**Background**

A university research group studies how magnetic fields can move loose objects on a table. It needs a small, self-contained demonstrator for its experiments and for visitors: a battery-powered cube whose magnetic coils roll a loose magnet ball about on its top. The group builds the cubes itself, 20 a year. Its workshop works in plastics and electronics. There is no money for moulds, and one technician assembles everything by hand.

**Goals**

- Move the group's stock balls: neodymium N42, 9.5 mm in diameter, 3.4 g.
- Give the ball four resting places, with equal steps between neighbours, and make one step at least every 2.5 s.
- Keep the ball on the top while it steps, without anyone's help.
- Show the coils and wiring from all sides and from above.
- Run six hours on one set of ordinary shop cells, at 6 V and an average drive power of 1.4 W.
- Let the user change the cells with at most one hand tool.

**Constraints**

- Size with the ball on top: at most 80 x 80 mm on the table and 95 mm high.
- Mass with cells: at most 300 g.
- Use: indoors, 15 to 30 °C, on a level table. The cube is lifted by its sides and sometimes set down hard, taken as 20 times its weight.
- No surface within reach gets hotter than 50 °C in normal use. If an electrical output sticks on, the case must not soften.
- One switch, reached from outside, cuts all power.
- Material and bought parts: at most 90 euros a cube.

---

## What the ball asks for

The ball weighs 33 mN. As a dipole it has 1.3 T x 449 mm³ / µ0 = 0.46 A m². It is loose, so the field must start it, carry it one step and stop it without throwing it off.

At 6 V, 1.4 W allows 0.23 A on average. Six hours take 1.4 Ah. The other load case is the hard set-down at 20 g, where the cells are the heaviest load.

## Choosing the layout

| Choice | Taken | Alternative, and why it loses |
|---|---|---|
| Moving the ball | four fixed coils | a magnet on two driven slides: two motors and guides to buy, and they hide the view |
| Coil centre | air | iron: the ball clings to it without current |
| Coil pattern | pinwheel | all four parallel: steps of 35 and 41 mm |
| Cells | four AA | AAA hold about 1.1 Ah; four C weigh about 260 g |
| Cell block | 2 x 2 | four abreast take 58 of 66 mm, and the upright board with its plugs needs 19 |
| Case joints | cemented fingers | corner posts and screws: more parts to buy and fit |

The case is 70 mm square and 66 mm inside. The cells stand on the floor because their steel cans attract the ball. Treated as a full iron plate 48 mm below the ball's centre, they pull with at most 1.5 mN. Just under the coils, 16 mm away, the same sum gives over 100 mN, which would hold the ball fast.

From the table up, the holder ends at 33 mm and the board at 56. The shelf lies at 66 to 68, the coils reach 73 and the lid's top is at 75.5. The walls end at 92, and the cover's top is at 94.

## Four coils, each in its corner

Each coil is 31 x 25 x 5 mm with a 6 mm winding: 300 turns of 0.28 mm wire, 24 m, 6.7 Ω. A quarter turn from one to the next makes all steps 38.1 mm. It also leaves 10 mm between neighbours, where the leads drop through the shelf. The case walls locate the coils, so no jig is needed.

The mean turn has an equivalent radius of 12.1 mm, and the ball's centre is 9.75 mm above the coil's middle. So B = µ0·N·I·r² / 2(r² + z²)^1.5 = 7.4 mT per ampere. At 0.5 A the torque on a ball above the coil is at most 3.7 mT x 0.46 A m² = 1.7 mN m. From one coil away it is an estimated 0.07 mN m, worth 14 mN at the lid.

## Roll it, don't drag it

From one coil away the pull is only an estimated 6 mN. Sliding at a friction of 0.3 needs 10 mN. The ball must therefore roll, turned by the field.

In each two-second step the hold fades, and the next coil is reversed for about a tenth of a second to tip the ball forward. The ball then coasts, and the full pull comes once it has arrived. At an estimated 230 mm/s it carries 0.7·m·v² = 0.13 mJ. Stopping it within 10 mm takes 13 mN, and the coil's mean pull is estimated at 20 mN.

There is no gear or bearing: the ball runs on the lid. Over a rim of 4.5 mm the ball's centre would have to rise 4.5 mm to climb out. At 230 mm/s all its energy lifts it 0.7·v²/g = 3.8 mm, which is too near. So the walls stand 16.5 mm above the lid and carry a cover.

## If an output sticks on

A coil across 6 V takes 5.4 W. Its 13.3 g of copper store 5.1 J/K, so it warms by about 1 K/s. A 76 °C thermal fuse glued under each coil should open after about a minute, before acrylic softens; how far the coil runs ahead of it is to be measured. The board's 1.1 A resettable fuse guards only the wiring.

## A floor that slides off

The front edge of the floor rests in a blind slot in the front wall, and two screws hold its rear. Four screws would need two more mounts beside the cells.

- On a flat table the floor is supported. When the cube is lifted with a jerk or lands on one edge, the floor hangs between ledge and screws.
- Cells and holder weigh 1.04 N. About two thirds of that goes to the front.
- The floor bends with 11 N mm over 47 mm³: 0.24 MPa, or 5 MPa at 20 g.
- The 1 mm ledge under the slot hangs on the 0.8 mm of wall behind it. With 0.72 N, the floor's own share included, at 1.6 mm from its middle, this web sees 0.2 MPa, or 4 MPa at 20 g before the notch is counted.

The screws have 3 mm shoulders that seat on brass inserts, so the driver's torque doesn't load the acrylic.

## Materials and making, for twenty a year

| Piece | Material | Process | What it asks of the shape |
|---|---|---|---|
| Eight panels, four cover lugs | 2 mm acrylic | laser; front wall, rear wall and floor also milled | flat outlines, milling from one face only |
| Cradle | PA12 | nylon powder printing | an open side to empty the powder |
| Board | FR4, two layers | etched and soldered | sockets on the front, switch on the back |
| Coils, fuses, holder, plugs, screws | – | bought | – |

The cost limit decides for acrylic: one sheet thickness serves all eight panels and the lugs, the laser needs no tool, and solvent cement replaces fasteners between walls and shelf. Polycarbonate is tougher but chars under the laser. The panels are annealed before cementing, since cut acrylic crazes in solvent.

The cradle carries the board upright at the rear wall, covers its right half and takes the floor's screws. Printing makes groove, hood, hooks and wire clip in one piece.

## Wires and power

Each coil's leads pass a notch in the shelf, where a soft resin bead takes the pull. Below it they are spliced to stranded wire. All eight wires pass the clip, clear of the holder. Coil plugs have 2.0 mm pitch and the battery plug 2.5 mm, so the battery can't be plugged into a coil's socket.

Power runs through the resettable fuse, a transistor that blocks reversed cells, and the slide switch. The switch's knob stands 1.9 mm out at the back. Four transistor bridges drive the coils either way.

## Assembly and cell changes

1. Cement the walls round the shelf and let them cure. Cement the cover's lugs in pairs, set their inserts in epoxy and screw them to the side walls. Cement the cover on them, and take it off once it has cured. Tape over the walls' rims keeps the cement off them and leaves the lugs some play.
2. Feed each coil's leads down and bed the coil in epoxy. Glue the fuses and pour the lead anchors.
3. Lay the lid on four peelable pads.
4. Hook the cradle, with its board, into the rear wall and screw it on. Push in the plugs.
5. Slide the floor forward with the holder on it, and seat its two screws. Set the ball on the lid, lower the cover and drive its two nylon screws.

For new cells, back the floor's two screws out three turns. The floor slides back 6.5 mm and lifts off on its leads.

## Check against the brief

- **Stock ball:** to be tested. The field and the walls are sized for it, but the roll from coil to coil rests on estimates.
- **Four places, equal steps:** met, 38.1 mm each.
- **Step time:** set to 2 s; to be tested. There is no position sensor, so a ball left behind waits until the sequence comes round, 8 s in all, which misses the 2.5 s. If that happens, the pulses must be retimed or a sensor added.
- **Ball stays on:** met; walls and cover close the room above the lid. With a 4.5 mm rim alone the margin would be 3.8 against 4.5 mm, and a badly timed pulse could exceed it.
- **View:** met for the coils. Missed for the wiring: board and cradle hide most of it from the rear, and the coils hide part of it from above. A clear cradle wouldn't cure it, as the board is opaque. Question to the group, to be answered before release: is a view from the sides, and from the front above the cells, enough?
- **6 V and 1.4 W:** met, 0.233 A x 6 V = 1.4 W in the coils. The controller's 10 mA comes on top.
- **Six hours:** to be tested; it needs 1.5 Ah with the controller.
- **Cell change:** met, with one screwdriver. There is no hatch.
- **Size:** met, 73.2 x 71.9 x 94.2 mm with screw heads, knob, cover and label, against 80 x 80 x 95 mm.
- **Mass:** to be weighed. It is about 290 g by estimate: cells 92, panels and lugs 100, coils 53, the rest 45. That leaves only 10 g.
- **50 °C:** to be tested in a room at 30 °C with the cover on, as it holds back some of the coils' heat.
- **Stuck output:** to be tested; the fuse is rated at 76 °C.
- **Hard set-down:** not shown yet. Floor and ledge see about 5 MPa at most before notches, against some 70 MPa for acrylic. Still to be worked out before release are the slot's notch, the cemented joints and a landing on the front wall's foot, which can put 57 N on the 0.8 mm web. A fall from the table isn't covered, and the front ledge is the likely first break.
- **One switch:** met; it lies in the battery's only supply line, ahead of bridges and regulator.
- **90 euros:** not costed; material and bought parts must be priced before release. Laser-cut sheet, cemented joints and a ready-made holder serve it.

The coils are bonded in, so a failed one is hard to replace. The loose magnet must be kept from children and from people with pacemakers. To keep children from it, the walls carry a clear 2 mm cover that only a tool opens. Two screws through the side walls hold it by its lugs, which end 1 mm above the ball. The screws are nylon, as steel would attract the ball. At 2.07 mm² and an assumed 30 MPa each, the two shear at about 120 N in a straight pull. Pulled up at its front or rear edge, the cover levers on the far rim, and about 60 N is enough, where EN 71-1 pulls toys with 90 N. Screwed lugs at front and rear must be added, and the cover's hold against a child's pull is to be tested before release. It also holds in a ball thrown by a badly timed pulse, but changing the ball takes a tool. The magnet's field passes through the cover, which therefore bears a warning to people with pacemakers.

design.py (build123d, millimetres) builds the pieces and their assembly, and ends with product, the parts list, where each made piece names the folder of its shop programs. Its other words: bodies: what moves as one, the first standing still; joins: how the copies of a body hold; joints: a tree, each at 0 in the pose drawn; holds_by: the pair that keeps a setting, or hand, or load; lifts_off: kept on by its weight, or free to be pulled out; stops: copies that meet at the end of a range; cables: drawn only; order: each copy with the way it comes from, and how far; show: about six seconds of the product at work; in_place: wound, tied or threaded where it sits; yearly: how many are made in a year; spec: the ratings, loads, sizes and flows of such a product; turn: leaves its place by turning; drives: what moves each axis; tools: tool points with their payload.

FILE: design.py
"""Magnetic coil actuator cube: four air-core coils roll a magnet ball over the lid of a clear box."""
import math

from build123d import *


# Case
WIDTH = 70
HEIGHT = 92                         # of the walls; the cover lies on them
SHEET = 2                           # set to the sheet as measured
INSIDE = WIDTH - 2 * SHEET
FINGER_LOW, FINGER_HIGH = 19, 58    # the side walls' finger lies between these heights
JOINT_PLAY = 0.3                    # of fingers and tabs; the cement holds on the faces beside them, which touch
SHELF_Z = 66                        # underside
TAB, TAB_PITCH, TAB_LEAD_IN = 10, 50, 0.3
NOTCH, NOTCH_DEPTH, NOTCH_R = 7, 3, 1   # the coil leads' way through the shelf
PANEL_PLAY = 0.5                    # of the lid between the walls, both sides together; the floor has half of it at the front; neither is cemented
LID_PAD = (16, 4, 0.5)              # peelable tape on each coil carries the lid
CASE_HOLE, COUNTERBORE, COUNTERBORE_DEPTH = 3.4, 6, 0.8     # ISO 273 medium, for the case screws' 3 mm shoulders
SCREW_HEAD, SCREW_SHOULDER, SCREW_THREAD = 5.5, SHEET - COUNTERBORE_DEPTH, 3.5  # the head's diameter and two lengths
FLOOR_FRONT = (PANEL_PLAY - INSIDE) / 2
TONGUE, TONGUE_T, TONGUE_REACH = 56, 0.9, 1     # the floor's front edge reaches so far into the front wall, which carries the cells there
LEDGE, SLOT_H, SLOT_DEPTH, SLOT_PLAY = 1, 1.5, 1.2, 1   # the blind slot for it in the wall's inner face; the play is along it
FLOOR_SLIDE = 6.5                   # the floor slides back so far, from its screws' counterbores to their keyholes

# Coils and ball
COIL_L, COIL_W, COIL_H = 31, 25, 5
BUILD = 6                           # width of the winding
WINDOW_R = 1.5
LAYERS, TURNS = 20, 15              # layers, and turns in each
RIDGE = 0.02                        # depth of the furrow between two turns
START_ANGLE, START_W, START_H = 120, 0.8, 0.35  # the start lead, glued across one corner of the top face
COIL_X, COIL_Y = (INSIDE - COIL_L) / 2, (INSIDE - COIL_W) / 2   # each coil lies against the two walls of its corner, which place and square it
COIL_Z = SHELF_Z + SHEET
LID_Z = COIL_Z + COIL_H + LID_PAD[2]
COIL_OHMS, VOLTS = 6.7, 6           # 24 m of 0.28 wire, on four cells
# One step from coil to coil: milliseconds, and mean amperes in the coil that the ball leaves and in the next; plus is field up in every coil.
# U1 runs straight from row to row. The field at the ball turns once over, forward, so the ball rolls with it for 30 of the step's 38 mm
STEP = [
    (0, 0.2, 0),
    (1000, 0.06, 0),        # the hold eases off, and the ball's rocking dies away
    (1040, 0.045, -0.5),
    (1095, -0.04, -0.5),    # the next coil, reversed, tips the field over and rolls the ball off
    (1115, 0, -0.02),
    (1245, -0.03, 0.06),    # the ball coasts, and arrives in a weak field
    (1350, -0.2, 0.5),
    (1400, 0, 0.5),         # the full pull centres it only once it is there; one that lags is pushed on
    (2000, 0, 0.2),
]
MEAN_AMPS = sum((b[0] - a[0]) * sum(map(abs, a[1:] + b[1:])) / 2 for a, b in zip(STEP, STEP[1:])) / STEP[-1][0]
FUSE_D, FUSE_L = 2.1, 6.5           # a thermal fuse lies against each coil's underside
FUSE_WIRE, FUSE_SPAN, FUSE_LEG = 0.5, 13, 10    # its legs, bent down through the shelf; their tips are soldered with a heat clamp on the leg
FUSE_SLOT = (2.3, 14)               # in the shelf
BALL = 9.5
REACH = (INSIDE - BALL) / 2         # the ball's centre, from the middle to the rim
BALL_AT = (-28.2, -17, LID_Z + SHEET + BALL / 2)

# Cover, which keeps the ball in and children out
COVER_LUG = (10, 6)                 # two layers of sheet at each side wall; they end 1 above the ball
COVER_SCREW_Z = HEIGHT - COVER_LUG[1] / 2
COVER_HOLE = 2.4                    # ISO 273 medium, for M2
COVER_SCREW_L, COVER_HEAD, COVER_HEAD_H = 6, 4, 1.6     # nylon, as steel would attract the ball
WARNING_LABEL, WARNING_LABEL_Y = (30, 8, 0.2), 27

# Battery holder for 2 x 2 cells, IEC LR6 (AA)
CELL_D, CELL_L, CAN_L, PIP = 14.3, 50.3, 49.1, 5.1
HOLDER_L, HOLDER_W, HOLDER_H, HOLDER_R = 58, 30, 30.8, 7
HOLDER_END = 1.6
POCKET = 14.7
CELL_Y, CELL_Z = 7.8, 7.25          # from the holder's axis
LIP_ANGLE = 28                      # the lips curl this far past the cells' crowns
GRIP_CUT, GRIP_CUT_Y = 24, 6.5      # the lips are cut away in the middle, for the fingers
LIP_RELIEF = 3                      # parts the lips from the end plates
EYELET, EYELET_BORE, EYELET_HEAD, EYELET_RIM = 2.6, 1.8, 4.4, 0.4
EYELET_WELL, EYELET_WELL_DEPTH = 7, 0.6
STRIP_W, STRIP_T = 5, 0.3
TAG_L = 6.5
SPRING_FOOT, SPRING_TIP, SPRING_WIRE = 7.5, 5, 0.6
CONTACT_X = HOLDER_L / 2 - HOLDER_END - STRIP_T - EYELET_RIM
STRIP_X = CONTACT_X + EYELET_RIM
SPRING_L = CONTACT_X + STRIP_X - CELL_L
LOOP_D, LOOP_SPAN, LOOP_Z = 1.2, 6, -0.5    # the red lead's strain relief in the holder's end
CHANNEL_W = 1.6                     # from there to the plus eyelet's well
DIMPLE, DIMPLE_DEPTH, DIMPLE_Z = 3.5, 0.3, 3    # in the same end, above the lead
HOLDER_PAD = (54, 12.7, 0.2)        # double-sided tape
HOLDER_AT = (2.2, -17.4, SHEET + HOLDER_PAD[2] + HOLDER_H / 2)

# Board: x to the right and y up as seen from its part side, z = 0 on its back
BOARD_W, BOARD_H, BOARD_T, BOARD_R = 44, 50, 1.6, 1.5
SHOULDER = (6, 10)                  # the upper right corner is cut away from here, to pass under the hood
BOARD_BACK = 7.6                    # from the board's back to the rear wall
BOARD_AT = (-7, INSIDE / 2 - BOARD_BACK, 31)
SCREW_AT = [(-18.5, -20.5), (-18.5, 1.5)]
SCREW_HOLE = 2.7
BATTERY_SOCKET_AT = (-14, 20)
COIL_SOCKET_AT = [(-13.5, -6), (-6, -6), (-6, -14), (-13.5, -14)]   # coils 1 to 4
# JST PH and XH, two poles: pitch, pin, hole, length, side behind and before the pins, socket height, mated height
PH = dict(pitch=2.0, pin=0.5, hole=0.75, length=5.9, behind=1.7, before=2.8, high=6, mated=8)
XH = dict(pitch=2.5, pin=0.64, hole=1.0, length=7.4, behind=2.35, before=3.4, high=7, mated=9.8)
SOCKET_WALL, SOCKET_FLOOR, SOCKET_KEY, PIN_TAIL, PIN_UP = 0.5, 1.2, 1.2, 3.4, 4.5  # the housings' insides
PLUG_GRIP = 0.02

# Slide switch of the C&K 1101 pattern with its standard knob, on the board's back
SWITCH_AT = (-6.5, 9.5)
SWITCH_L, SWITCH_W, SWITCH_H = 12.7, 6.6, 6.4
SWITCH_PITCH, SWITCH_PIN, SWITCH_HOLE = 4.7, (0.8, 1.3), 1.8
KNOB, KNOB_H, KNOB_SUNK, KNOB_PLAY, THROW = 3.8, 5.1, 2, 0.1, 2.4
KNOB_WINDOW = (12, 9, 2.5)          # the knob stands 1.9 out of it, for a fingertip

# Cradle, in the board's coordinates
CRADLE_LEFT, CRADLE_RIGHT, CRADLE_BOTTOM, CRADLE_TOP = -BOARD_W / 2, 27, SHEET - BOARD_AT[2], 13
CRADLE_BACK = -BOARD_BACK
CRADLE_WALL = 1.2
PLATE_T, PLATE_TOP = 1.6, 5         # the back plate stops under the switch
HOOD_LEFT, HOOD_FRONT, HOOD_R = 1, 5.4, 8
HOOD_RIB, HOOD_RIB_Y = (1.5, 12, 6), -5     # on the hood's right side, at the back
RAIL_LIP, RAIL_FRONT = 1, 3.6
GROOVE_PLAY, LEAD_IN = 0.5, 0.5
BOSS, PILOT = 5.5, 1.8
PEG, PEG_L, PEG_HOLE, PEG_AT = 3, SHEET + 0.2, 3.5, [(-12, 0), (21, -24)]   # they pass through slots in the rear wall
HOOK, HOOK_T = 1.8, 1.2             # their noses slide so far behind it, and hold the cradle either way up while its screws are started
CLIP_AT, CLIP_L = (14, -16, 11), 4  # a split ring that holds the coils' eight wires clear of the holder
CLIP_BORE, CLIP_GAP, CLIP_STEM = 6.6, 1.2, 3
WALL_SCREW_AT, WALL_BOSS = [(-12, -24), (14, 6)], 6     # the cradle is screwed to the rear wall here; length of its bosses
LUG_X, LUG_REACH, LUG_W, LUG_H = (-12, 14), 11, 7, 5.5  # the floor is screwed to these
INSERT, INSERT_L, INSERT_LEAD_IN = 3, 4, 0.3    # knurled, heat-set M2
FLOOR_SCREW_AT = [(BOARD_AT[0] + x, BOARD_AT[1] - LUG_REACH) for x in LUG_X]

# Wiring
ENAMEL, HOOK_UP = 0.33, 1.4         # over the insulation: coil wire; stranded 26 AWG
SLEEVE, SLEEVE_L = 2.2, 8           # insulated splices
ANCHOR, LEAD_PITCH = (4, 2.6), 2    # a soft bead in each notch takes the pull off the winding, and lets the leads bend without a kink

UP = (Align.CENTER, Align.CENTER, Align.MIN)
DOWN = (Align.CENTER, Align.CENTER, Align.MAX)
STANDING = (Align.CENTER, Align.MIN)


def on_rear_wall(x, y):
    """A place on the board, in the rear wall's flat."""
    return BOARD_AT[0] + x, BOARD_AT[2] + y


def wall_outline(middle_finger, foot):
    """A wall's flat, from the height foot: corner fingers and the shelf's two slots. The side walls have the middle finger."""
    with BuildSketch() as flat:
        finger_middle, finger = (FINGER_LOW + FINGER_HIGH) / 2, FINGER_HIGH - FINGER_LOW
        with Locations((0, foot)):
            Rectangle(INSIDE if middle_finger else WIDTH, HEIGHT - foot, align=STANDING)
        with Locations((0, finger_middle)):
            if middle_finger:
                Rectangle(WIDTH, finger - JOINT_PLAY)
            else:
                with GridLocations(WIDTH, 0, 2, 1):
                    Rectangle(2 * SHEET, finger, mode=Mode.SUBTRACT)
        with Locations((0, SHELF_Z)), GridLocations(TAB_PITCH, 0, 2, 1):
            Rectangle(TAB + JOINT_PLAY, SHEET + JOINT_PLAY, align=STANDING, mode=Mode.SUBTRACT)
    return flat.sketch


def make_front_wall():
    """It reaches the table; the other three stand on the floor. z = 0 is its inner face."""
    with BuildPart() as wall:
        extrude(wall_outline(middle_finger=False, foot=0), SHEET, dir=(0, 0, 1))
        with BuildSketch():
            with Locations((0, LEDGE + SLOT_H / 2)):
                SlotCenterToCenter(TONGUE + SLOT_PLAY, SLOT_H)
        extrude(amount=SLOT_DEPTH, mode=Mode.SUBTRACT)
    return wall.part


def make_side_wall():
    with BuildPart() as wall:
        extrude(wall_outline(middle_finger=True, foot=SHEET), SHEET, dir=(0, 0, 1))
        with Locations((0, COVER_SCREW_Z)):
            Hole(COVER_HOLE / 2)
    return wall.part


def make_rear_wall():
    with BuildPart() as wall:
        extrude(wall_outline(middle_finger=False, foot=SHEET), SHEET, dir=(0, 0, 1))
        with BuildSketch():
            with Locations(on_rear_wall(*SWITCH_AT)):
                RectangleRounded(*KNOB_WINDOW)
            with Locations([on_rear_wall(x - HOOK / 2, y) for x, y in PEG_AT]):
                SlotCenterToCenter(HOOK, PEG_HOLE)
        extrude(amount=SHEET, mode=Mode.SUBTRACT)
        with Locations([Pos(on_rear_wall(*at)) * Rot(X=180) for at in WALL_SCREW_AT]):
            CounterBoreHole(CASE_HOLE / 2, COUNTERBORE / 2, COUNTERBORE_DEPTH)
    return wall.part


def make_shelf():
    with BuildPart() as shelf:
        with BuildSketch() as flat:
            Rectangle(INSIDE, INSIDE)
            with PolarLocations(INSIDE / 2, 4):
                with GridLocations(0, TAB_PITCH, 1, 2):
                    Rectangle(2 * SHEET, TAB)
                RectangleRounded(2 * NOTCH_DEPTH, NOTCH, NOTCH_R, mode=Mode.SUBTRACT)
            chamfer(flat.vertices().filter_by(lambda v: max(abs(v.X), abs(v.Y)) > (INSIDE + SHEET) / 2), TAB_LEAD_IN)
            with Locations([Pos(place.position.X, place.position.Y) * Rot(place.orientation) for place in FUSES]):
                RectangleRounded(*FUSE_SLOT, FUSE_WIRE, mode=Mode.SUBTRACT)
        extrude(amount=SHEET)
    return shelf.part


def make_lid():
    with BuildPart() as lid:
        with BuildSketch():
            Rectangle(INSIDE - PANEL_PLAY, INSIDE - PANEL_PLAY)
        extrude(amount=SHEET)
    return lid.part


def make_cover():
    with BuildPart() as cover:
        Box(WIDTH, WIDTH, SHEET, align=UP)
    return cover.part


def make_cover_lug():
    """One of two layers; an insert passes through both. The hole is cut so that the insert's knurl slides in."""
    with BuildPart() as lug:
        Box(*COVER_LUG, SHEET, align=UP)
        Hole(INSERT / 2)
    return lug.part


def make_floor():
    """The front wall carries its tongue, and two screws its rear; their heads lock it by sitting in the counterbores.
    For new cells the screws are backed out three turns and stay in the cradle; the floor slides back and lifts off with the holder on it."""
    with BuildPart() as floor:
        with BuildSketch() as flat:
            with Locations((0, FLOOR_FRONT)):
                Rectangle(WIDTH, WIDTH / 2 - FLOOR_FRONT, align=STANDING)
            with Locations((0, -INSIDE / 2 - TONGUE_REACH)):
                Rectangle(TONGUE, SHEET, align=STANDING)
            chamfer(flat.vertices().group_by(Axis.Y)[0], LEAD_IN)
            with Locations(FLOOR_SCREW_AT):
                with Locations((0, -FLOOR_SLIDE / 2)):
                    SlotCenterToCenter(FLOOR_SLIDE, CASE_HOLE, rotation=90, mode=Mode.SUBTRACT)
                with Locations((0, -FLOOR_SLIDE)):
                    Circle(COUNTERBORE / 2, mode=Mode.SUBTRACT)
        extrude(amount=SHEET)
        # Rebate under the tongue, and its lead-in
        with Locations((0, FLOOR_FRONT)):
            Box(WIDTH, SHEET, SHEET - TONGUE_T, align=(Align.CENTER, Align.MAX, Align.MIN), mode=Mode.SUBTRACT)
        chamfer(floor.edges().filter_by(Axis.X).group_by(Axis.Y)[0].sort_by(Axis.Z)[0], TAB_LEAD_IN)
        with Locations(FLOOR_SCREW_AT):
            Cylinder(COUNTERBORE / 2, COUNTERBORE_DEPTH, align=UP, mode=Mode.SUBTRACT)
    return floor.part


def make_cradle():
    """Holds the board, which slides in from the left, along the rail and under the hood. Both leave the case by its open bottom."""
    corner = (Align.MIN, Align.MIN)
    width, height = CRADLE_RIGHT - CRADLE_LEFT, CRADLE_TOP - CRADLE_BOTTOM
    rail_top, board_stop = RAIL_LIP - BOARD_H / 2, BOARD_W / 2 + GROOVE_PLAY
    with BuildPart() as cradle:
        # Block with the hood's round shoulder
        with BuildSketch(Plane.XY.offset(CRADLE_BACK)) as outline:
            with Locations((CRADLE_LEFT, CRADLE_BOTTOM)):
                Rectangle(width, height, align=corner)
            fillet(outline.vertices().group_by(Axis.X)[-1].sort_by(Axis.Y)[-1], HOOD_R)
        extrude(amount=HOOD_FRONT - CRADLE_BACK)
        fillet(cradle.edges().group_by(Axis.Z)[-1].filter_by(lambda e: e.center().X > HOOD_LEFT and e.center().Y > CRADLE_BOTTOM + 1), 1)
        # Room under the hood
        with BuildSketch(Plane.XY.offset(CRADLE_BACK + PLATE_T)) as room:
            with Locations((CRADLE_LEFT, rail_top)):
                Rectangle(width - CRADLE_WALL, CRADLE_TOP - CRADLE_WALL - rail_top, align=corner)
            fillet(room.vertices().group_by(Axis.X)[-1].sort_by(Axis.Y)[-1], HOOD_R - CRADLE_WALL)
        extrude(amount=HOOD_FRONT - CRADLE_WALL - CRADLE_BACK - PLATE_T, mode=Mode.SUBTRACT)
        # Left of the hood only the back plate and the rail stay
        with BuildSketch(Plane.YZ.offset(CRADLE_LEFT)):
            with Locations((rail_top, CRADLE_BACK + PLATE_T)):
                Rectangle(height, HOOD_FRONT - CRADLE_BACK, align=corner)
            with Locations((CRADLE_BOTTOM, RAIL_FRONT)):
                Rectangle(height, HOOD_FRONT, align=corner)
            with Locations((PLATE_TOP, CRADLE_BACK)):
                Rectangle(height, HOOD_FRONT, align=corner)
        extrude(amount=HOOD_LEFT - CRADLE_LEFT, mode=Mode.SUBTRACT)
        # Groove for the board, through rail and hood, with a lead-in at each mouth
        with BuildSketch():
            with Locations((CRADLE_LEFT, -BOARD_H / 2 - GROOVE_PLAY)):
                Rectangle(board_stop - CRADLE_LEFT, BOARD_H / 2, align=corner)
                Rectangle(SHOULDER[0] + GROOVE_PLAY - CRADLE_LEFT, BOARD_H, align=corner)
        extrude(amount=BOARD_T + GROOVE_PLAY, mode=Mode.SUBTRACT)
        mouths = cradle.edges().filter_by(Axis.Y).filter_by_position(Axis.Z, -0.1, BOARD_T + GROOVE_PLAY + 0.1)
        chamfer(mouths.filter_by(lambda e: min(abs(e.center().X - x) for x in (CRADLE_LEFT, HOOD_LEFT)) < 0.01), LEAD_IN)
        # Rib on the hood's side
        with Locations((CRADLE_RIGHT, HOOD_RIB_Y, CRADLE_BACK)):
            Box(*HOOD_RIB, align=(Align.MIN, Align.CENTER, Align.MIN))
        # Wire clip on the hood's face; the wires snap in from the front, one by one
        with BuildSketch(Plane(CLIP_AT, x_dir=(0, 0, 1), z_dir=(1, 0, 0))):
            Circle(CLIP_BORE / 2 + CRADLE_WALL)
            Rectangle(CLIP_AT[2] - HOOD_FRONT, CLIP_STEM, align=(Align.MAX, Align.CENTER))
            Circle(CLIP_BORE / 2, mode=Mode.SUBTRACT)
            Rectangle(CLIP_BORE, CLIP_GAP, align=(Align.MIN, Align.CENTER), mode=Mode.SUBTRACT)
        extrude(amount=CLIP_L / 2, both=True)
        # Screw bosses
        with Locations([(*at, 0) for at in SCREW_AT]):
            Cylinder(BOSS / 2, -CRADLE_BACK, align=DOWN)
            CounterSinkHole(PILOT / 2, PILOT / 2 + 0.3, depth=-CRADLE_BACK, counter_sink_angle=90)
        # Lugs for the floor
        with BuildSketch(Plane.ZX.offset(CRADLE_BOTTOM)):
            with Locations([((RAIL_FRONT - 1 + LUG_REACH) / 2, x) for x in LUG_X]):
                Rectangle(LUG_REACH - RAIL_FRONT + 1, LUG_W)
            with Locations([(LUG_REACH, x) for x in LUG_X]):
                Circle(LUG_W / 2)
                Circle(INSERT / 2, mode=Mode.SUBTRACT)
        extrude(amount=LUG_H)
        chamfer(cradle.edges().filter_by(GeomType.CIRCLE).group_by(Axis.Y)[0].filter_by(lambda e: e.radius < LUG_W / 2 - 1), INSERT_LEAD_IN)
        # Bosses and hooked pegs for the rear wall
        with Locations([Pos(*at, CRADLE_BACK) * Rot(X=180) for at in WALL_SCREW_AT]):
            Cylinder(LUG_W / 2, WALL_BOSS, align=DOWN)
            CounterSinkHole(INSERT / 2, INSERT / 2 + INSERT_LEAD_IN, depth=INSERT_L + 1, counter_sink_angle=90)
        with Locations([(*at, CRADLE_BACK) for at in PEG_AT]):
            Cylinder(PEG / 2, PEG_L, align=DOWN)
        with BuildSketch(Plane.XY.offset(CRADLE_BACK - PEG_L)):
            with Locations([(x + HOOK / 2, y) for x, y in PEG_AT]):
                SlotCenterToCenter(HOOK, PEG)
        extrude(amount=-HOOK_T)
        chamfer(cradle.edges().group_by(Axis.Z)[0], TAB_LEAD_IN)
    return cradle.part


def pins(at, pitch, count):
    """A row of pins about a place on the board, pin 1 on the left."""
    return [(at[0] + (k - (count - 1) / 2) * pitch, at[1]) for k in range(count)]


def make_board():
    with BuildPart() as board:
        with BuildSketch() as outline:
            Rectangle(BOARD_W, BOARD_H)
            with Locations(SHOULDER):
                Rectangle(BOARD_W, BOARD_H, align=(Align.MIN, Align.MIN), mode=Mode.SUBTRACT)
            fillet(outline.vertices(), BOARD_R)
        extrude(amount=BOARD_T)
        with Locations(SCREW_AT):
            Hole(SCREW_HOLE / 2)
        with Locations(pins(BATTERY_SOCKET_AT, XH["pitch"], 2)):
            Hole(XH["hole"] / 2)
        with Locations([pin for at in COIL_SOCKET_AT for pin in pins(at, PH["pitch"], 2)]):
            Hole(PH["hole"] / 2)
        with Locations(pins(SWITCH_AT, SWITCH_PITCH, 3)):
            Hole(SWITCH_HOLE / 2)
    return board.part


def make_coil():
    """Self-bonded winding; its layers show on top, its turns inside and out."""
    across, upward = ([(size * k / count / 2, RIDGE * (k % 2 == 0)) for k in range(2, 2 * count - 1)] for size, count in ((BUILD, LAYERS), (COIL_H, TURNS)))
    inner, outer = COIL_W / 2 - BUILD, COIL_W / 2
    with BuildPart() as coil:
        with BuildSketch(mode=Mode.PRIVATE) as window:
            RectangleRounded(COIL_L - 2 * BUILD, COIL_W - 2 * BUILD, WINDOW_R)
        with BuildSketch(Plane.YZ):
            Polygon((inner, 0), (outer, 0), *[(outer - furrow, z) for z, furrow in upward],
                    (outer, COIL_H), *[(outer - x, COIL_H - furrow) for x, furrow in across],
                    (inner, COIL_H), *[(inner + furrow, COIL_H - z) for z, furrow in upward], align=None)
        sweep(path=window.sketch.face().outer_wire())
        with Locations(Pos(*COIL_CORNER, COIL_H - 2 * RIDGE) * Rot(Z=START_ANGLE) * Pos(WINDOW_R + BUILD / 2, 0)):
            Box(BUILD - START_W / 2, START_W, START_H + 2 * RIDGE, align=UP)
    return coil.part


def make_ball():
    with BuildPart() as ball:
        Sphere(BALL / 2)
    return ball.part


def make_holder():
    lip = CELL_Z + POCKET / 2 * math.cos(math.radians(LIP_ANGLE))
    room = HOLDER_L - 2 * HOLDER_END
    with BuildPart() as holder:
        with BuildSketch(Plane.YZ):
            RectangleRounded(HOLDER_W, HOLDER_H, HOLDER_R)
        extrude(amount=HOLDER_L / 2, both=True)
        fillet(holder.edges().group_by(Axis.X)[0] + holder.edges().group_by(Axis.X)[-1], 0.6)
        # Four pockets, open to the sides between the lips
        with BuildSketch(Plane.YZ):
            with GridLocations(2 * CELL_Y, 2 * CELL_Z, 2, 2):
                Circle(POCKET / 2)
            with GridLocations(HOLDER_W, 0, 2, 1):
                Rectangle(HOLDER_W - 2 * CELL_Y, 2 * lip)
        extrude(amount=room / 2, both=True, mode=Mode.SUBTRACT)
        with BuildSketch():
            with GridLocations(0, HOLDER_W, 1, 2):
                RectangleRounded(GRIP_CUT, HOLDER_W - 2 * GRIP_CUT_Y, 2)
            with GridLocations(room - LIP_RELIEF, HOLDER_W, 2, 2):
                Rectangle(LIP_RELIEF, HOLDER_W - 2 * GRIP_CUT_Y)
        extrude(amount=HOLDER_H, both=True, mode=Mode.SUBTRACT)
        # Slits for the contact strips, behind the web
        with GridLocations(room - STRIP_T, 0, 2, 1):
            Box(STRIP_T, 2 * CELL_Y + STRIP_W, 2 * CELL_Z + STRIP_W, mode=Mode.SUBTRACT)
        # Eyelet holes in their wells
        for end in (Plane.YZ.offset(HOLDER_L / 2), Plane.ZY.rotated((90, 0, 0)).offset(HOLDER_L / 2)):
            with Locations(end), GridLocations(2 * CELL_Y, 2 * CELL_Z, 2, 2):
                CounterBoreHole(EYELET / 2, EYELET_WELL / 2, EYELET_WELL_DEPTH, HOLDER_END)
        # Lead channel and dimple in the right end
        with BuildSketch(Plane.YZ.offset(HOLDER_L / 2)):
            SlotCenterPoint(((CELL_Y + LOOP_SPAN / 2) / 2, (CELL_Z + LOOP_Z) / 2), (CELL_Y, CELL_Z), CHANNEL_W)
        extrude(amount=-EYELET_WELL_DEPTH, mode=Mode.SUBTRACT)
        with Locations(Plane.YZ.offset(HOLDER_L / 2)), Locations((0, DIMPLE_Z)):
            Hole(DIMPLE / 2, DIMPLE_DEPTH)
        # Holes for the red lead's bight
        with Locations(Plane.YZ.offset(HOLDER_L / 2)), Locations((0, LOOP_Z)), GridLocations(LOOP_SPAN, 0, 2, 1):
            Hole(LOOP_D / 2, HOLDER_END)
    return holder.part


def make_eyelet():
    """As set: z = 0 is its contact face, and it reaches out through strip and end plate."""
    grip = STRIP_T + HOLDER_END - EYELET_WELL_DEPTH
    with BuildPart() as eyelet:
        Cylinder(EYELET / 2, grip + 2 * EYELET_RIM, align=UP)
        with Locations((0, 0, 0), (0, 0, grip + EYELET_RIM)):
            Cylinder(EYELET_HEAD / 2, EYELET_RIM, align=UP)
        Hole(EYELET_BORE / 2)
        fillet(eyelet.edges().group_by(Axis.Z)[-1], 0.3)
    return eyelet.part


def strip(length, holes):
    with BuildSketch() as flat:
        with Locations((length / 2, 0)):
            SlotCenterToCenter(length, STRIP_W)
        with Locations([(x, 0) for x in holes]):
            Circle(EYELET / 2, mode=Mode.SUBTRACT)
    return flat.sketch


def make_cross_link():
    with BuildPart() as link:
        extrude(strip(2 * CELL_Y, (0, 2 * CELL_Y)), STRIP_T, dir=(0, 0, 1))
    return link.part


def make_upright_link():
    with BuildPart() as link:
        extrude(strip(2 * CELL_Z, (0, 2 * CELL_Z)), STRIP_T, dir=(0, 0, 1))
    return link.part


def make_terminal():
    with BuildPart() as tag:
        extrude(strip(TAG_L - STRIP_W / 2, (0,)), STRIP_T, dir=(0, 0, 1))
    return tag.part


def make_lead_bight():
    """The red lead runs out and back through the holder's end, whose outer face is z = 0. Its way inside the holder is left out"""
    with BuildPart() as wire:
        with BuildLine(Plane.XY.offset(LOOP_D / 2)) as bight:
            ThreePointArc((-LOOP_SPAN / 2, 0), (0, -LOOP_SPAN / 3), (LOOP_SPAN / 2, 0))
        with BuildSketch(Plane(bight.line @ 0, z_dir=bight.line % 0)):
            Circle(LOOP_D / 2 - 0.1)
        sweep()
        with Locations((0, 0, LOOP_D)), GridLocations(LOOP_SPAN, 0, 2, 1):
            Cylinder(LOOP_D / 2, HOLDER_END + LOOP_D, align=DOWN)
    return wire.part


def make_cell_spring():
    """Conical contact spring with its first turn closed round the eyelet, drawn as its envelope at the fitted length"""
    with BuildPart() as spring:
        with BuildSketch(Plane.XZ):
            Polygon((EYELET_HEAD / 2, 0), (SPRING_FOOT / 2, 0), (SPRING_TIP / 2, SPRING_L), (SPRING_TIP / 2 - SPRING_WIRE, SPRING_L),
                    (SPRING_FOOT / 2 - 1.5 * SPRING_WIRE, SPRING_WIRE), (EYELET_HEAD / 2, SPRING_WIRE), align=None)
        revolve(axis=Axis.Z)
    return spring.part


def make_cell():
    """IEC LR6, minus on z = 0."""
    with BuildPart() as cell:
        Cylinder(CELL_D / 2, CAN_L, align=UP)
        fillet(cell.edges().filter_by(GeomType.CIRCLE), 0.5)
        Cylinder(PIP / 2, CELL_L, align=UP)
    return cell.part


def make_pad(size):
    with BuildPart() as pad:
        Box(*size, align=UP)
    return pad.part


def make_case_screw():
    """Wafer-head shoulder screw M2 with a cross recess. The shoulder seats on the insert, so the driver's torque doesn't load the acrylic."""
    with BuildPart() as screw:
        Cylinder(1, SCREW_SHOULDER + SCREW_THREAD, align=DOWN)
        chamfer(screw.edges().sort_by(Axis.Z)[0], 0.2)
        Cylinder(INSERT / 2, SCREW_SHOULDER, align=DOWN)
        Cylinder(SCREW_HEAD / 2, 0.6, align=UP)
        with Locations((0, 0, 0.6)), PolarLocations(0, 2, angular_range=180):
            Box(2.2, 0.5, 1.1, align=DOWN, mode=Mode.SUBTRACT)
    return screw.part


def make_cover_screw():
    """Nylon pan-head screw M2 with a cross recess."""
    with BuildPart() as screw:
        Cylinder(COVER_HEAD / 2, COVER_HEAD_H, align=UP)
        fillet(screw.edges().sort_by(Axis.Z)[-1], 0.6)
        Cylinder(1, COVER_SCREW_L, align=DOWN)
        chamfer(screw.edges().sort_by(Axis.Z)[0], 0.2)
        with Locations((0, 0, COVER_HEAD_H)), PolarLocations(0, 2, angular_range=180):
            Box(2, 0.5, 0.8, align=DOWN, mode=Mode.SUBTRACT)
    return screw.part


def make_insert():
    with BuildPart() as insert:
        Cylinder(INSERT / 2, INSERT_L, align=DOWN)
        Hole(1)
    return insert.part


def make_board_screw():
    """Pan-head tapping screw 2.2 x 6.5 with a cross recess."""
    with BuildPart() as screw:
        Cylinder(2.1, 1.8, align=UP)
        fillet(screw.edges().sort_by(Axis.Z)[-1], 0.8)
        Cylinder(1.1, 6.5, align=DOWN)
        chamfer(screw.edges().sort_by(Axis.Z)[0], 0.8)
        with Locations((0, 0, 1.8)), PolarLocations(0, 2, angular_range=180):
            Box(2.2, 0.5, 1, align=DOWN, mode=Mode.SUBTRACT)
    return screw.part


def housing(jst, inset):
    """The outline of a JST housing about its pins, drawn in by inset."""
    with BuildSketch() as outline:
        with Locations((0, (jst["behind"] - jst["before"]) / 2)):
            Rectangle(jst["length"] - 2 * inset, jst["behind"] + jst["before"] - 2 * inset)
    return outline.sketch


def make_socket(jst):
    with BuildPart() as socket:
        extrude(housing(jst, 0), jst["high"])
        extrude(Pos(Z=SOCKET_FLOOR) * housing(jst, SOCKET_WALL), jst["high"], mode=Mode.SUBTRACT)
        with Locations((0, jst["behind"], SOCKET_FLOOR)):
            Box(SOCKET_KEY, 2 * SOCKET_WALL, jst["high"], align=UP, mode=Mode.SUBTRACT)
        with Locations((0, 0, -PIN_TAIL)), GridLocations(jst["pitch"], 0, 2, 1):
            Box(jst["pin"], jst["pin"], PIN_TAIL + PIN_UP, align=UP)
    return socket.part


def make_plug(jst):
    with BuildPart() as plug:
        extrude(Pos(Z=SOCKET_FLOOR) * housing(jst, SOCKET_WALL - PLUG_GRIP), jst["high"] - SOCKET_FLOOR)
        extrude(Pos(Z=jst["high"]) * housing(jst, 0), jst["mated"] - jst["high"])
        with Locations((0, jst["behind"] - SOCKET_WALL, SOCKET_FLOOR)):
            Box(SOCKET_KEY - 0.2, 2 * SOCKET_WALL, jst["high"] - SOCKET_FLOOR, align=UP)
        with GridLocations(jst["pitch"], 0, 2, 1):
            Box(jst["pin"], jst["pin"], PIN_UP + 0.5, align=UP, mode=Mode.SUBTRACT)
    return plug.part


def make_switch():
    with BuildPart() as switch:
        Box(SWITCH_L, SWITCH_W, SWITCH_H, align=UP)
        with Locations((0, 0, SWITCH_H)):
            Box(KNOB + THROW, KNOB + KNOB_PLAY, KNOB_SUNK, align=DOWN, mode=Mode.SUBTRACT)
        with GridLocations(SWITCH_PITCH, 0, 3, 1):
            Box(*SWITCH_PIN, PIN_TAIL, align=DOWN)
    return switch.part


def make_switch_knob():
    with BuildPart() as knob:
        Box(KNOB, KNOB, KNOB_SUNK + KNOB_H, align=UP)
        chamfer(knob.edges().group_by(Axis.Z)[-1], 0.3)
    return knob.part


def make_anchor():
    """In the shelf's notch, round a coil's two leads; y = 0 is the notch's back."""
    with BuildPart() as anchor:
        Box(*ANCHOR, SHEET, align=(Align.CENTER, Align.MIN, Align.MIN))
        with Locations((0, NOTCH_DEPTH / 2)), GridLocations(LEAD_PITCH, 0, 2, 1):
            Hole(ENAMEL / 2)
    return anchor.part


def make_thermal_fuse():
    """Axial, along y, with both legs bent down."""
    with BuildPart() as fuse:
        with BuildLine(Plane.YZ) as legs:
            FilletPolyline((-FUSE_SPAN / 2, -FUSE_LEG), (-FUSE_SPAN / 2, 0), (FUSE_SPAN / 2, 0), (FUSE_SPAN / 2, -FUSE_LEG), radius=2 * FUSE_WIRE)
        with BuildSketch(Plane(legs.line @ 0, z_dir=legs.line % 0)):
            Circle(FUSE_WIRE / 2)
        sweep()
        Cylinder(FUSE_D / 2, FUSE_L, rotation=(90, 0, 0))
    return fuse.part


def make_sleeve():
    """A soldered splice in its shrink tube, along z, drawn as one solid"""
    with BuildPart() as sleeve:
        Cylinder(SLEEVE / 2, SLEEVE_L, align=UP)
        chamfer(sleeve.edges().filter_by(GeomType.CIRCLE), 0.35)
    return sleeve.part


# Places
COIL_CORNER = (BUILD + WINDOW_R - COIL_L / 2, COIL_W / 2 - BUILD - WINDOW_R)    # centre of the corner that the leads leave
COILS = [Rot(Z=90 * k) * Pos(COIL_X, COIL_Y, COIL_Z) for k in range(4)]         # a pinwheel: rear right, rear left, front left, front right
FUSES = [place * Pos((BUILD - COIL_L) / 2, 0, -FUSE_D / 2) for place in COILS]  # under the limb next to the leads
NOTCHES = [Rot(Z=90 * k) * Pos(0, INSIDE / 2 - NOTCH_DEPTH, SHELF_Z) for k in range(4)]
ON_BOARD = Pos(BOARD_AT) * Rot(X=90)
# The cradle's four inserts, with z pointing out of the case: two under the lugs, two at the back
INSERTS = [*[Pos(*at, SHEET) * Rot(X=180) for at in FLOOR_SCREW_AT], *[ON_BOARD * Pos(*at, CRADLE_BACK) * Rot(X=180) for at in WALL_SCREW_AT]]
# The cover's two, on the side walls' inner faces, likewise
COVER_INSERTS = [Rot(Z=turn) * Pos(0, -INSIDE / 2, COVER_SCREW_Z) * Rot(X=90) for turn in (90, -90)]
BEHIND_BOARD = ON_BOARD * Pos(SWITCH_AT) * Rot(X=180)
COIL_SOCKETS = [ON_BOARD * Pos(*at, BOARD_T) for at in COIL_SOCKET_AT]
BATTERY_SOCKET = ON_BOARD * Pos(*BATTERY_SOCKET_AT, BOARD_T)
# The cells in series order, from minus: side, level, and the way that plus points along x
CELLS = [(1, -1, -1), (-1, -1, 1), (-1, 1, -1), (1, 1, 1)]


def in_holder(x, side, level, way, across=(0, 1, 0)):
    """On a cell's axis at x, with z pointing along the holder one way or the other."""
    return Pos(HOLDER_AT) * Location(Plane((x, side * CELL_Y, level * CELL_Z), across, (way, 0, 0)))


MINUS_TAG, PLUS_TAG = (in_holder(STRIP_X, 1, level, 1) for level in (-1, 1))


def point(place, *local):
    return (place * Pos(*local)).position


def heading(place, *local):
    return point(place, *local) - place.position


def cable(d, finish, points, leaves, arrives):
    """A wire through points. leaves: its ways at the first points; arrives: its way at the last."""
    points = [Vector(p) for p in points]
    free = points[len(leaves) - 1:]
    ways = [*leaves, *((b - a).normalized() + (c - b).normalized() for a, b, c in zip(free, free[1:], free[2:])), arrives]
    return {"d": d, "finish": finish,
            "through": [["frame", [round(v, 2) for v in p], [round(v, 2) for v in Vector(w).normalized()]] for p, w in zip(points, ways)]}


def beside(way, spread):
    """The same way, moved aside for one wire of a pair."""
    return [Vector(p) + spread for p in way]


def in_clip(lane):
    """A pair's way through the cradle's clip, from right to left. The four lanes lie side by side, from -1.5 at the back to 1.5 in front."""
    return [point(ON_BOARD * Pos(CLIP_AT), way * CLIP_L, 0.8 * lane, 1.25 * lane) for way in (1, -1)]

RED, WHITE, GREY, BLACK, ENAMEL_RED = "#c8323c plastic", "white plastic", "grey plastic", "black plastic", "#b8202e paint"
# For each coil: its leads' way to the splices, the splices' place and direction, the hook-up pair's way to its plug, and its colours.
# Behind the holder the pairs leave it room to slide back with the floor, and pass the clip
HARNESS = [
    dict(leads=[(-3, 27, 61), (-6, 20, 60), (-6, 6, 56), (-3, 3, 47), (-2, 1, 39)], splice=(-2, -5, 36), along=(0, -1, 0),
         pair=[(-1, -20, 36), (5, -25, 36), (16, -22, 36), (23, -15, 36), (27, -6, 36), (30, 2, 33), (29, 8, 26), (25, 12, 19), *in_clip(1.5), (-4, 8, 21), (-15, 6, 25)],
         colours=(RED, WHITE)),
    dict(leads=[(-31, -7, 60), (-31, -11, 50), (-30, -6, 40), (-30, 2, 30), (-30, 6, 17)], splice=(-24, 6, 9), along=(1, 0, 0),
         pair=[(1, 6, 5), (15, 6, 8), (25, 6, 7), (28, 12, 7), (25, 18, 8), (16, 18, 13), *in_clip(-1.5), (-2, 14, 14), (-9, 9, 20)],
         colours=(BLACK, BLACK)),
    dict(leads=[(-2, -31, 59), (-4, -26, 49), (-7, -19, 44), (-9, -9, 44), (-8, -1, 44)], splice=(-5, -6, 40), along=(0, -1, 0),
         pair=[(-4, -20, 40), (-2, -27, 40), (5, -31, 41), (14, -30, 40), (23, -25, 40), (28, -17, 39), (30, -7, 35), (30, 2, 28), (26, 7, 20), (20, 12, 14), *in_clip(0.5),
               (-5, 7, 15), (-10, 8, 16)],
         colours=(RED, WHITE)),
    dict(leads=[(31, 6, 60), (31, 2, 54), (31, -6, 49), (31, -10, 45), (28, -10, 42), (18, -8, 43), (11, -11, 44)], splice=(15, -15, 44), along=(1, 0, 0),
         pair=[(30, -12, 42), (31, -2, 37), (32, 5, 23), (31, 7, 15), (27, 8, 10), (18, 13, 10), *in_clip(-0.5), (-5, 9, 13), (-15, 8, 13)],
         colours=(GREY, GREY)),
]
# For each battery lead: its tag, its way to the splice, the splice's place, and the way on to its pin.
# They let the floor come down by the holder's height and more
SUPPLY = [
    dict(tag=PLUS_TAG, colour=RED, pin=-1, lead=[(29, 4, 20), (28, 8, 14), (30, 15, 6), (31, 24, 5)], splice=(31, 30, 13),
         tail=[(30, 28, 27), (29, 23, 29), (29, 16, 27), (26, 12, 25), (20, 10, 23), (9, 8, 23), (-6, 10, 31), (-12, 9, 40), (-17, 7, 48)]),
    dict(tag=MINUS_TAG, colour=BLACK, pin=1, lead=[(32, 5, 9), (28, 12, 4), (25, 24, 4)], splice=(25, 30, 11),
         tail=[(25, 28, 25), (25, 23, 27), (27, 12, 24), (20, 6, 25), (9, 14, 26), (-3, 13, 35), (-8, 9, 44), (-14, 7, 49)]),
]

sleeves, cables = [], []
RISING, FALLING, REARWARD = Vector(0, 0, 1), Vector(0, 0, -1), Vector(0, 1, 0)
for coil_place, fuse, notch, socket_place, run in zip(COILS, FUSES, NOTCHES, COIL_SOCKETS, HARNESS):
    corner = coil_place * Pos(COIL_CORNER) * Rot(Z=START_ANGLE)
    along = Vector(run["along"])
    for side, leaves_at, colour in zip((-1, 1), (COIL_H / 2, COIL_H - 0.5), run["colours"]):
        splice = Vector(run["splice"]) + Vector(0, 0, side * (SLEEVE / 2 + 0.4))
        anchored = [point(notch, -side * LEAD_PITCH / 2, NOTCH_DEPTH / 2, z) for z in (SHEET, 0)]
        pin = point(socket_place, side * PH["pitch"] / 2, 0, PH["mated"])
        sleeves.append(Location(Plane(splice, z_dir=along)))
        lead, leaves = [point(corner, WINDOW_R + BUILD, 0, leaves_at), *anchored], [heading(coil_place, -1, 0, 0), FALLING, FALLING]
        if side < 0:    # the finish lead is soldered to one leg of the thermal fuse, and goes on from the other
            inner_leg, outer_leg = (point(fuse, 0, way * FUSE_SPAN / 2, -FUSE_LEG) for way in (-1, 1))
            cables.append(cable(ENAMEL, ENAMEL_RED, [*lead, point(fuse, -FUSE_D, FUSE_SPAN / 2, -FUSE_LEG / 2), inner_leg], leaves, heading(fuse, 0, -1, 0)))
            lead, leaves = [outer_leg], [Vector(run["leads"][0]) - outer_leg + RISING * FUSE_LEG / 2]
        cables += [cable(ENAMEL, ENAMEL_RED, [*lead, *beside(run["leads"], (side * 0.3,) * 3), splice], leaves, along),
                   cable(HOOK_UP, colour, [splice + along * SLEEVE_L, *beside(run["pair"], (0, side * 0.45, side * 0.7)), pin], [along], REARWARD)]
for run in SUPPLY:
    splice = Vector(run["splice"])
    pin = point(BATTERY_SOCKET, run["pin"] * XH["pitch"] / 2, 0, XH["mated"])
    sleeves.append(Pos(splice))
    cables += [cable(HOOK_UP, run["colour"], [point(run["tag"], TAG_L, 0, 0), *run["lead"], splice], [REARWARD], RISING),
               cable(HOOK_UP, run["colour"], [splice + RISING * SLEEVE_L, *run["tail"], pin], [RISING], REARWARD)]

if __name__ == "__main__":
    side_wall, coil, cell, sleeve = make_side_wall(), make_coil(), make_cell(), make_sleeve()
    board_screw, case_screw, insert = make_board_screw(), make_case_screw(), make_insert()
    cover_lug, cover_screw = make_cover_lug(), make_cover_screw()
    lid_pad, anchor, thermal_fuse = make_pad(LID_PAD), make_anchor(), make_thermal_fuse()
    eyelet, cell_spring, cross_link, terminal = make_eyelet(), make_cell_spring(), make_cross_link(), make_terminal()
    coil_socket, coil_plug = make_socket(PH), make_plug(PH)
    assembly = Compound(children=[
        Pos(0, -INSIDE / 2, 0) * Rot(X=90) * make_front_wall(),  # Front wall-1
        Pos(0, WIDTH / 2, 0) * Rot(X=90) * make_rear_wall(),  # Rear wall-1
        *[Rot(Z=turn) * Pos(0, -INSIDE / 2, 0) * Rot(X=90) * side_wall for turn in (90, -90)],  # Side wall
        Pos(0, 0, SHELF_Z) * make_shelf(),  # Shelf-1
        Pos(0, 0, LID_Z) * make_lid(),  # Lid-1
        Pos(0, 0, 0) * make_floor(),  # Floor-1
        *[place * coil for place in COILS],  # Coil
        *[place * Pos(0, (COIL_W - BUILD) / 2, COIL_H) * lid_pad for place in COILS],  # Lid pad
        *[place * anchor for place in NOTCHES],  # Lead anchor
        *[place * thermal_fuse for place in FUSES],  # Thermal fuse
        Pos(BALL_AT) * make_ball(),  # Ball-1
        Pos(0, 0, HEIGHT) * make_cover(),  # Cover-1
        *[place * Pos(0, 0, -SHEET * layer) * cover_lug for place in COVER_INSERTS for layer in (1, 2)],  # Cover lug
        *[place * Pos(0, 0, SHEET) * cover_screw for place in COVER_INSERTS],  # Cover screw
        Pos(0, WARNING_LABEL_Y, HEIGHT + SHEET) * make_pad(WARNING_LABEL),  # Warning label-1
        ON_BOARD * make_cradle(),  # Cradle-1
        ON_BOARD * make_board(),  # Board-1
        *[ON_BOARD * Pos(*at, BOARD_T) * board_screw for at in SCREW_AT],  # Board screw
        *[place * insert for place in INSERTS + COVER_INSERTS],  # Insert
        *[place * Pos(0, 0, SCREW_SHOULDER) * case_screw for place in INSERTS],  # Case screw
        *[place * coil_socket for place in COIL_SOCKETS],  # Coil socket
        *[place * coil_plug for place in COIL_SOCKETS],  # Coil plug
        BATTERY_SOCKET * make_socket(XH),  # Battery socket-1
        BATTERY_SOCKET * make_plug(XH),  # Battery plug-1
        BEHIND_BOARD * make_switch(),  # Switch-1
        BEHIND_BOARD * Pos(-THROW / 2, 0, SWITCH_H - KNOB_SUNK) * make_switch_knob(),  # Switch knob-1
        Pos(*HOLDER_AT[:2], SHEET) * make_pad(HOLDER_PAD),  # Holder pad-1
        Pos(HOLDER_AT) * make_holder(),  # Battery holder-1
        *[in_holder(end * CONTACT_X, side, level, end) * eyelet for side, level, way in CELLS for end in (-way, way)],  # Eyelet
        *[in_holder(-way * STRIP_X, side, level, way) * cell_spring for side, level, way in CELLS],  # Cell spring
        *[in_holder(-STRIP_X, -1, level, -1) * cross_link for level in (-1, 1)],  # Cross link
        in_holder(STRIP_X, -1, -1, 1, across=(0, 0, 1)) * make_upright_link(),  # Upright link-1
        *[place * terminal for place in (MINUS_TAG, PLUS_TAG)],  # Terminal
        Pos(HOLDER_AT) * Location(Plane.YZ.offset(HOLDER_L / 2)) * Pos(0, LOOP_Z) * make_lead_bight(),  # Lead bight-1
        *[in_holder(way * (CONTACT_X - CELL_L), side, level, way) * cell for side, level, way in CELLS],  # Cell
        *[place * sleeve for place in sleeves],  # Splice
    ])


def copies(name, count):
    return [f"{name}-{k + 1}" for k in range(count)]


def acrylic(folder):
    return {"folder": folder, "material": "acrylic", "finish": "clear"}


def ball_at(x, y):
    """The joint's two values that put the ball's centre at x, y."""
    turn = math.asin((y - BALL_AT[1]) / FAR)
    return {"ball.slide": x - BALL_AT[0] - FAR * (1 - math.cos(turn)), "ball.turn": math.degrees(turn)}


HOLDER = "battery holder 4 x AA, 2 x 2, 6 V, with red and black leads and contact springs 8 long when free"
SWITCH = "slide switch SPDT 6 A 28 V with detent, C&K 1101 pattern, knob 5.1 high"
WALLS = ["Front wall-1", "Rear wall-1", "Side wall-1", "Side wall-2"]
HOLDER_PARTS = ["Battery holder-1", *copies("Eyelet", 8), *copies("Cell spring", 4), *copies("Cross link", 2), "Upright link-1",
                *copies("Terminal", 2), "Lead bight-1"]
FAR = 1000
ROUND = [COILS[k].position for k in (2, 3, 0, 1, 2)]    # the ball's rests: left, front, right and rear coil
# A coil's pull in N: its mean over a step at 0.25 A, and its greatest, over the winding, at 0.5 A. From one coil away it is only 0.006,
# less than sliding would take; the field's torque, worth 0.014 at the lid, rolls the ball off. The speed is the ball's in a step, in mm/s
PULL_RATED, PULL_PEAK, BALL_SPEED = 0.02, 0.1, 230

product = {
    "name": "Magnetic coil actuator cube",
    "yearly": 20,
    "pieces": {
        "Front wall": acrylic("front_wall"),
        "Rear wall": acrylic("rear_wall"),
        "Side wall": acrylic("side_wall"),
        "Shelf": acrylic("shelf"),
        "Lid": acrylic("lid"),
        "Cover": acrylic("cover"),
        "Cover lug": acrylic("cover_lug"),
        "Floor": acrylic("floor"),
        "Cradle": {"folder": "cradle", "material": "PA12", "finish": "black plastic"},
        "Board": {"folder": "board", "material": "FR4", "finish": "green plastic"},
        "Coil": {"bought": "self-bonded air-core voice coil 31 x 25 x 5, 300 turns of 0.28, 6.7 ohm, 0.45 A, 0.85 A peak",
                 "material": "copper", "finish": "#8c0a20 paint", "grams": 13.3},
        "Thermal fuse": {"bought": "axial thermal fuse 76 C, 1 A, body 2.1 x 6.5", "finish": "white plastic", "grams": 0.1},
        "Ball": {"bought": "neodymium sphere magnet 9.5 mm, N42, black nickel", "finish": "blackened steel", "grams": 3.4},
        "Board screw": {"bought": "TAPPING 2.2x6.5"},
        "Case screw": {"bought": "wafer-head shoulder screw M2, thread 3.5 long, shoulder 3 x 1.2, head 5.5 x 0.6", "finish": "zinc steel", "grams": 0.2,
                       "threads": [{"male": True, "d": 2, "pitch": 0.4, "from": [0, 0, -SCREW_SHOULDER], "to": [0, 0, -SCREW_SHOULDER - SCREW_THREAD]}]},
        "Insert": {"bought": "INSERT M2x4"},
        "Cover screw": {"bought": "nylon pan-head screw M2, 6 long, head 4 x 1.6, cross recess", "finish": "white plastic", "grams": 0.04,
                        "threads": [{"male": True, "d": 2, "pitch": 0.4, "from": [0, 0, 0], "to": [0, 0, -COVER_SCREW_L]}]},
        "Warning label": {"bought": "clear film label 30 x 8 x 0.2, printed: Strong magnet, keep away from pacemakers", "finish": "clear", "grams": 0.1},
        "Coil socket": {"bought": "JST PH header B2B-PH-K, 2 A", "finish": "#ece4c8 plastic", "grams": 0.1},
        "Coil plug": {"bought": "JST PH plug PHR-2 with crimp contacts, 2 A", "finish": "#ece4c8 plastic", "grams": 0.1},
        "Battery socket": {"bought": "JST XH header B2B-XH-A, 3 A", "finish": "#ece4c8 plastic", "grams": 0.2},
        "Battery plug": {"bought": "JST XH plug XHP-2 with crimp contacts, 3 A", "finish": "#ece4c8 plastic", "grams": 0.2},
        "Switch": {"bought": SWITCH, "finish": "steel", "grams": 1.8},
        "Switch knob": {"bought": SWITCH, "finish": "black plastic", "grams": 0.2},
        "Lid pad": {"bought": "clear peelable double-sided gel tape 16 x 4 x 0.5", "finish": "clear", "grams": 0.03},
        "Lead anchor": {"bought": "clear flexible polyurethane resin, one bead", "finish": "clear", "grams": 0.03},
        "Holder pad": {"bought": "clear double-sided film tape 54 x 12.7 x 0.2", "finish": "clear", "grams": 0.1},
        "Battery holder": {"bought": HOLDER, "material": "ABS", "finish": "black plastic", "grams": 11},
        "Eyelet": {"bought": HOLDER, "material": "brass C260", "finish": "nickel", "grams": 0.1},
        "Cell spring": {"bought": HOLDER, "material": "spring steel", "finish": "nickel", "grams": 0.2},
        "Cross link": {"bought": HOLDER, "material": "brass C260", "finish": "nickel", "grams": 0.2},
        "Upright link": {"bought": HOLDER, "material": "brass C260", "finish": "nickel", "grams": 0.2},
        "Terminal": {"bought": HOLDER, "material": "brass C260", "finish": "nickel", "grams": 0.1},
        "Lead bight": {"bought": HOLDER, "finish": RED, "grams": 0.1},
        "Cell": {"bought": "CELL AA", "finish": "#34322f paint", "grams": 23},
        "Splice": {"bought": "soldered wire splice in heat-shrink tube, 2.2 x 8", "material": "copper", "finish": "black plastic", "grams": 0.05},
    },
    "bodies": {"frame": [], "ball": ["Ball-1"], "knob": ["Switch knob-1"]},
    "joins": [
        *[[end, side, "glue"] for end in WALLS[:2] for side in WALLS[2:]],
        *[["Shelf-1", wall, "glue"] for wall in WALLS],
        *[[part, "Shelf-1", "glue"] for part in (*copies("Coil", 4), *copies("Lead anchor", 4))],
        *[[fuse_copy, coil_copy, "glue"] for fuse_copy, coil_copy in zip(copies("Thermal fuse", 4), copies("Coil", 4))],
        *[[pad, part, "glue"] for pad, coil_copy in zip(copies("Lid pad", 4), copies("Coil", 4)) for part in (coil_copy, "Lid-1")],
        ["Holder pad-1", "Floor-1", "glue"], ["Battery holder-1", "Holder pad-1", "glue"],
        *[["Cover-1", part, "glue"] for part in (*copies("Cover lug", 4), "Warning label-1")],
        ["Cover lug-1", "Cover lug-2", "glue"], ["Cover lug-3", "Cover lug-4", "glue"],
        # The cover's inserts are set in epoxy, as melting them in could crack the acrylic
        *[[f"Insert-{5 + k // 2}", lug, "glue"] for k, lug in enumerate(copies("Cover lug", 4))],
        # The inserts are melted in, and hold by their knurls
        *[[insert_copy, "Cradle-1", "press"] for insert_copy in copies("Insert", 4)],
        *[[part, "Board-1", "solder"] for part in (*copies("Coil socket", 4), "Battery socket-1", "Switch-1")],
        # The plugs hold by their friction locks and pull out by hand
        *[[plug, socket, "press"] for plug, socket in zip(copies("Coil plug", 4), copies("Coil socket", 4))],
        ["Battery plug-1", "Battery socket-1", "press"],
        # The holder's eyelets are clinched through its springs and tags
        *[[spring, eyelet_copy, "crimp"] for spring, eyelet_copy in zip(copies("Cell spring", 4), copies("Eyelet", 8)[::2])],
        ["Terminal-1", "Eyelet-1", "crimp"], ["Terminal-2", "Eyelet-8", "crimp"],
        *[[cell_copy, "Battery holder-1", "snap"] for cell_copy in copies("Cell", 4)],
    ],
    "joints": [
        {"name": "ball", "type": "turn-slide", "on": "frame", "moves": "ball", "at": [BALL_AT[0] + FAR, *BALL_AT[1:]], "axis": [1, 0, 0], "about": [0, 0, -1],
         "range": {"slide": [x - BALL_AT[0] for x in (-REACH, REACH)], "turn": [ball_at(0, y)["ball.turn"] for y in (-REACH, REACH)]}, "lifts_off": True},
        {"name": "switch", "type": "slide", "on": "frame", "moves": "knob", "at": list(point(BEHIND_BOARD, 0, 0, SWITCH_H)), "axis": [1, 0, 0],
         "range": [0, THROW], "holds_by": ["Switch-1", "Switch knob-1"]},
    ],
    "stops": [{"joint": "ball.slide", "at": -REACH - BALL_AT[0], "between": ["Ball-1", "Side wall-2"]},
              {"joint": "ball.slide", "at": REACH - BALL_AT[0], "between": ["Ball-1", "Side wall-1"]}],
    "drives": [
        {"joint": "ball.slide", "by": ["Coil-4", "Ball-1"], "with": "ball.turn", "rated": PULL_RATED, "peak": PULL_PEAK, "speed": BALL_SPEED},
        {"joint": "ball.turn", "by": ["Coil-2", "Ball-1"], "with": "ball.slide", "rated": PULL_RATED * FAR / 1000, "peak": PULL_PEAK * FAR / 1000,
         "speed": round(math.degrees(BALL_SPEED / FAR))},
    ],
    "tools": [{"on": "Ball-1", "at": list(BALL_AT), "payload_kg": 0}],  # the ball is itself the load
    # Rail VM: four AA cells, 6 V, 0.8 A in a coil's pulse and 0.23 A on average; red and black leads to J1, resettable fuse F1 (1.1 A), transistor Q17,
    # then switch SW1, the stop, which cuts everything. With the cells in the wrong way round, Q17 stays off and no current flows.
    # Rail +3V3: regulator U2 from VM, 10 mA, for the controller U1.
    # Coil-1: bridge Q1 to Q4, J2, inner red and white pair.    Coil-2: bridge Q5 to Q8, J3, black pair.
    # Coil-3: bridge Q9 to Q12, J4, outer red and white pair.   Coil-4: bridge Q13 to Q16, J5, grey pair.
    # The coils take turns by STEP, either way round. U1 chops them at 500 Hz and sets each pulse's length by the cells' voltage, so the currents stay the same
    # as the cells tire; it stops when VM falls under 4.2 V in a pulse. At switch-on it fades all currents in over the first step, so a ball that lies
    # wrong pole up turns over and isn't thrown. That is 1.4 W in all, which without the cover would keep the coils under 45 C; with it they are to be measured. U1's watchdog ends any pulse after 0.5 s.
    # F1 guards the wiring only. Each coil has its own thermal fuse in series, which opens at 76 C, about a minute after a transistor or an input sticks on.
    # A coil's own resistance limits it to 0.85 A; transistors (4 A), plugs (2 A) and wires bear that. There is no encoder, brake or fan.
    "cables": cables,
    "order": [
        {"group": "wired board", "steps": [
            {"put": ["Board-1"]},
            {"put": [*copies("Coil socket", 4), "Battery socket-1"], "from": [0, -1, 0], "travel": 15},
            {"put": ["Switch-1", "Switch knob-1"], "from": [0, 1, 0], "travel": 15}]},
        {"group": "controller", "steps": [
            {"put": ["Cradle-1"]},
            {"put": copies("Insert", 4)[:2], "from": [0, 0, -1], "travel": 10},
            {"put": copies("Insert", 4)[2:], "from": [0, 1, 0], "travel": 10},
            {"put": ["@wired board"], "from": [-1, 0, 0], "travel": 55},
            {"put": copies("Board screw", 2), "from": [0, -1, 0], "travel": 20}]},
        {"group": "base", "steps": [
            {"put": ["Floor-1"]},
            {"put": ["Holder pad-1"], "from": [0, 0, 1], "travel": 10},
            {"put": HOLDER_PARTS, "from": [0, 0, 1], "travel": 20},
            *[{"put": [cell_copy], "from": [0, side, 0], "travel": 25} for cell_copy, (side, _, _) in zip(copies("Cell", 4), CELLS)]]},
        # The lugs are screwed to the side walls while the cover is cemented on, so they fit without a jig
        *[{"group": f"{side} lug", "steps": [
            {"put": [f"Cover lug-{first}"]},
            {"put": [f"Cover lug-{first + 1}"], "from": [-way, 0, 0], "travel": 10},
            {"put": [insert_copy], "from": [way, 0, 0], "travel": 10}]}
          for side, way, first, insert_copy in (("right", 1, 1, "Insert-5"), ("left", -1, 3, "Insert-6"))],
        {"group": "cover", "steps": [
            {"put": ["Cover-1"]},
            {"put": ["@right lug"], "from": [0, 0, -1], "travel": 10},
            {"put": ["@left lug"], "from": [0, 0, -1], "travel": 10},
            {"put": ["Warning label-1"], "from": [0, 0, 1], "travel": 10}]},
        # Walls and shelf are cemented, and cure, before anything goes in
        {"put": ["Rear wall-1"]},
        {"put": ["Shelf-1"], "from": [0, -1, 0], "travel": 20},
        {"put": ["Side wall-1"], "from": [1, 0, 0], "travel": 20},
        {"put": ["Side wall-2"], "from": [-1, 0, 0], "travel": 20},
        {"put": ["Front wall-1"], "from": [0, -1, 0], "travel": 20},
        # Each coil's leads, with fuse and splices soldered on at the bench, are fed down through its notch; the coil is pushed into its corner on wet epoxy.
        # The plug's housing is clipped onto the crimped contacts afterwards, outside the open bottom
        *[{"put": [coil_copy], "path": [list(heading(place, -1, -1, 0)), [0, 0, 30]]} for coil_copy, place in zip(copies("Coil", 4), COILS)],
        {"put": copies("Thermal fuse", 4), "from": [0, 0, -1], "travel": 70},
        {"put": copies("Lead anchor", 4), "in_place": "poured"},
        {"put": copies("Lid pad", 4), "from": [0, 0, 1], "travel": 20},
        {"put": ["Lid-1"], "from": [0, 0, 1], "travel": 20},
        # The controller goes in with no wire on it, and hangs on its hooks; the plugs follow through the open bottom
        {"put": ["@controller"], "path": [[-HOOK, 0, 0], [0, -5, 0], [0, 0, -65]]},
        {"put": copies("Case screw", 4)[2:], "from": [0, 1, 0], "travel": 15},
        {"put": ["Battery plug-1"], "path": [[0, -12, 0], [0, 0, -60]]},
        {"put": copies("Coil plug", 4), "path": [[0, -15, 0], [0, 0, -35]]},
        # The splices hang in their wires, and are tucked in with them
        {"put": copies("Splice", 10), "from": [0, 0, -1], "travel": 55},
        {"put": ["@base"], "path": [[0, FLOOR_SLIDE, 0], [0, 0, -40]]},
        {"put": copies("Case screw", 4)[:2], "from": [0, 0, -1], "travel": 15},
        {"put": ["Ball-1"], "from": [0, 0, 1], "travel": 20},
        {"put": ["@cover"], "from": [0, 0, 1], "travel": 20},
        {"put": ["Cover screw-1"], "from": [1, 0, 0], "travel": 15},
        {"put": ["Cover screw-2"], "from": [-1, 0, 0], "travel": 15},
    ],
    "show": [
        {"move": {"switch": THROW}, "seconds": 0.3},
        *[{"move": ball_at(rest.X, rest.Y), "seconds": seconds} for rest in ROUND for seconds in (0.3, 0.8)],
        {"move": {"switch": 0}, "seconds": 0.3},
    ],
    "spec": {"size": [WIDTH + 2 * COVER_HEAD_H, WIDTH / 2 + BOARD_AT[1] + SWITCH_H + KNOB_H, HEIGHT + SHEET + WARNING_LABEL[2]], "grams": 290, "volts": VOLTS,
             "watts": round(VOLTS * MEAN_AMPS, 1), "run_hours": 6},
}
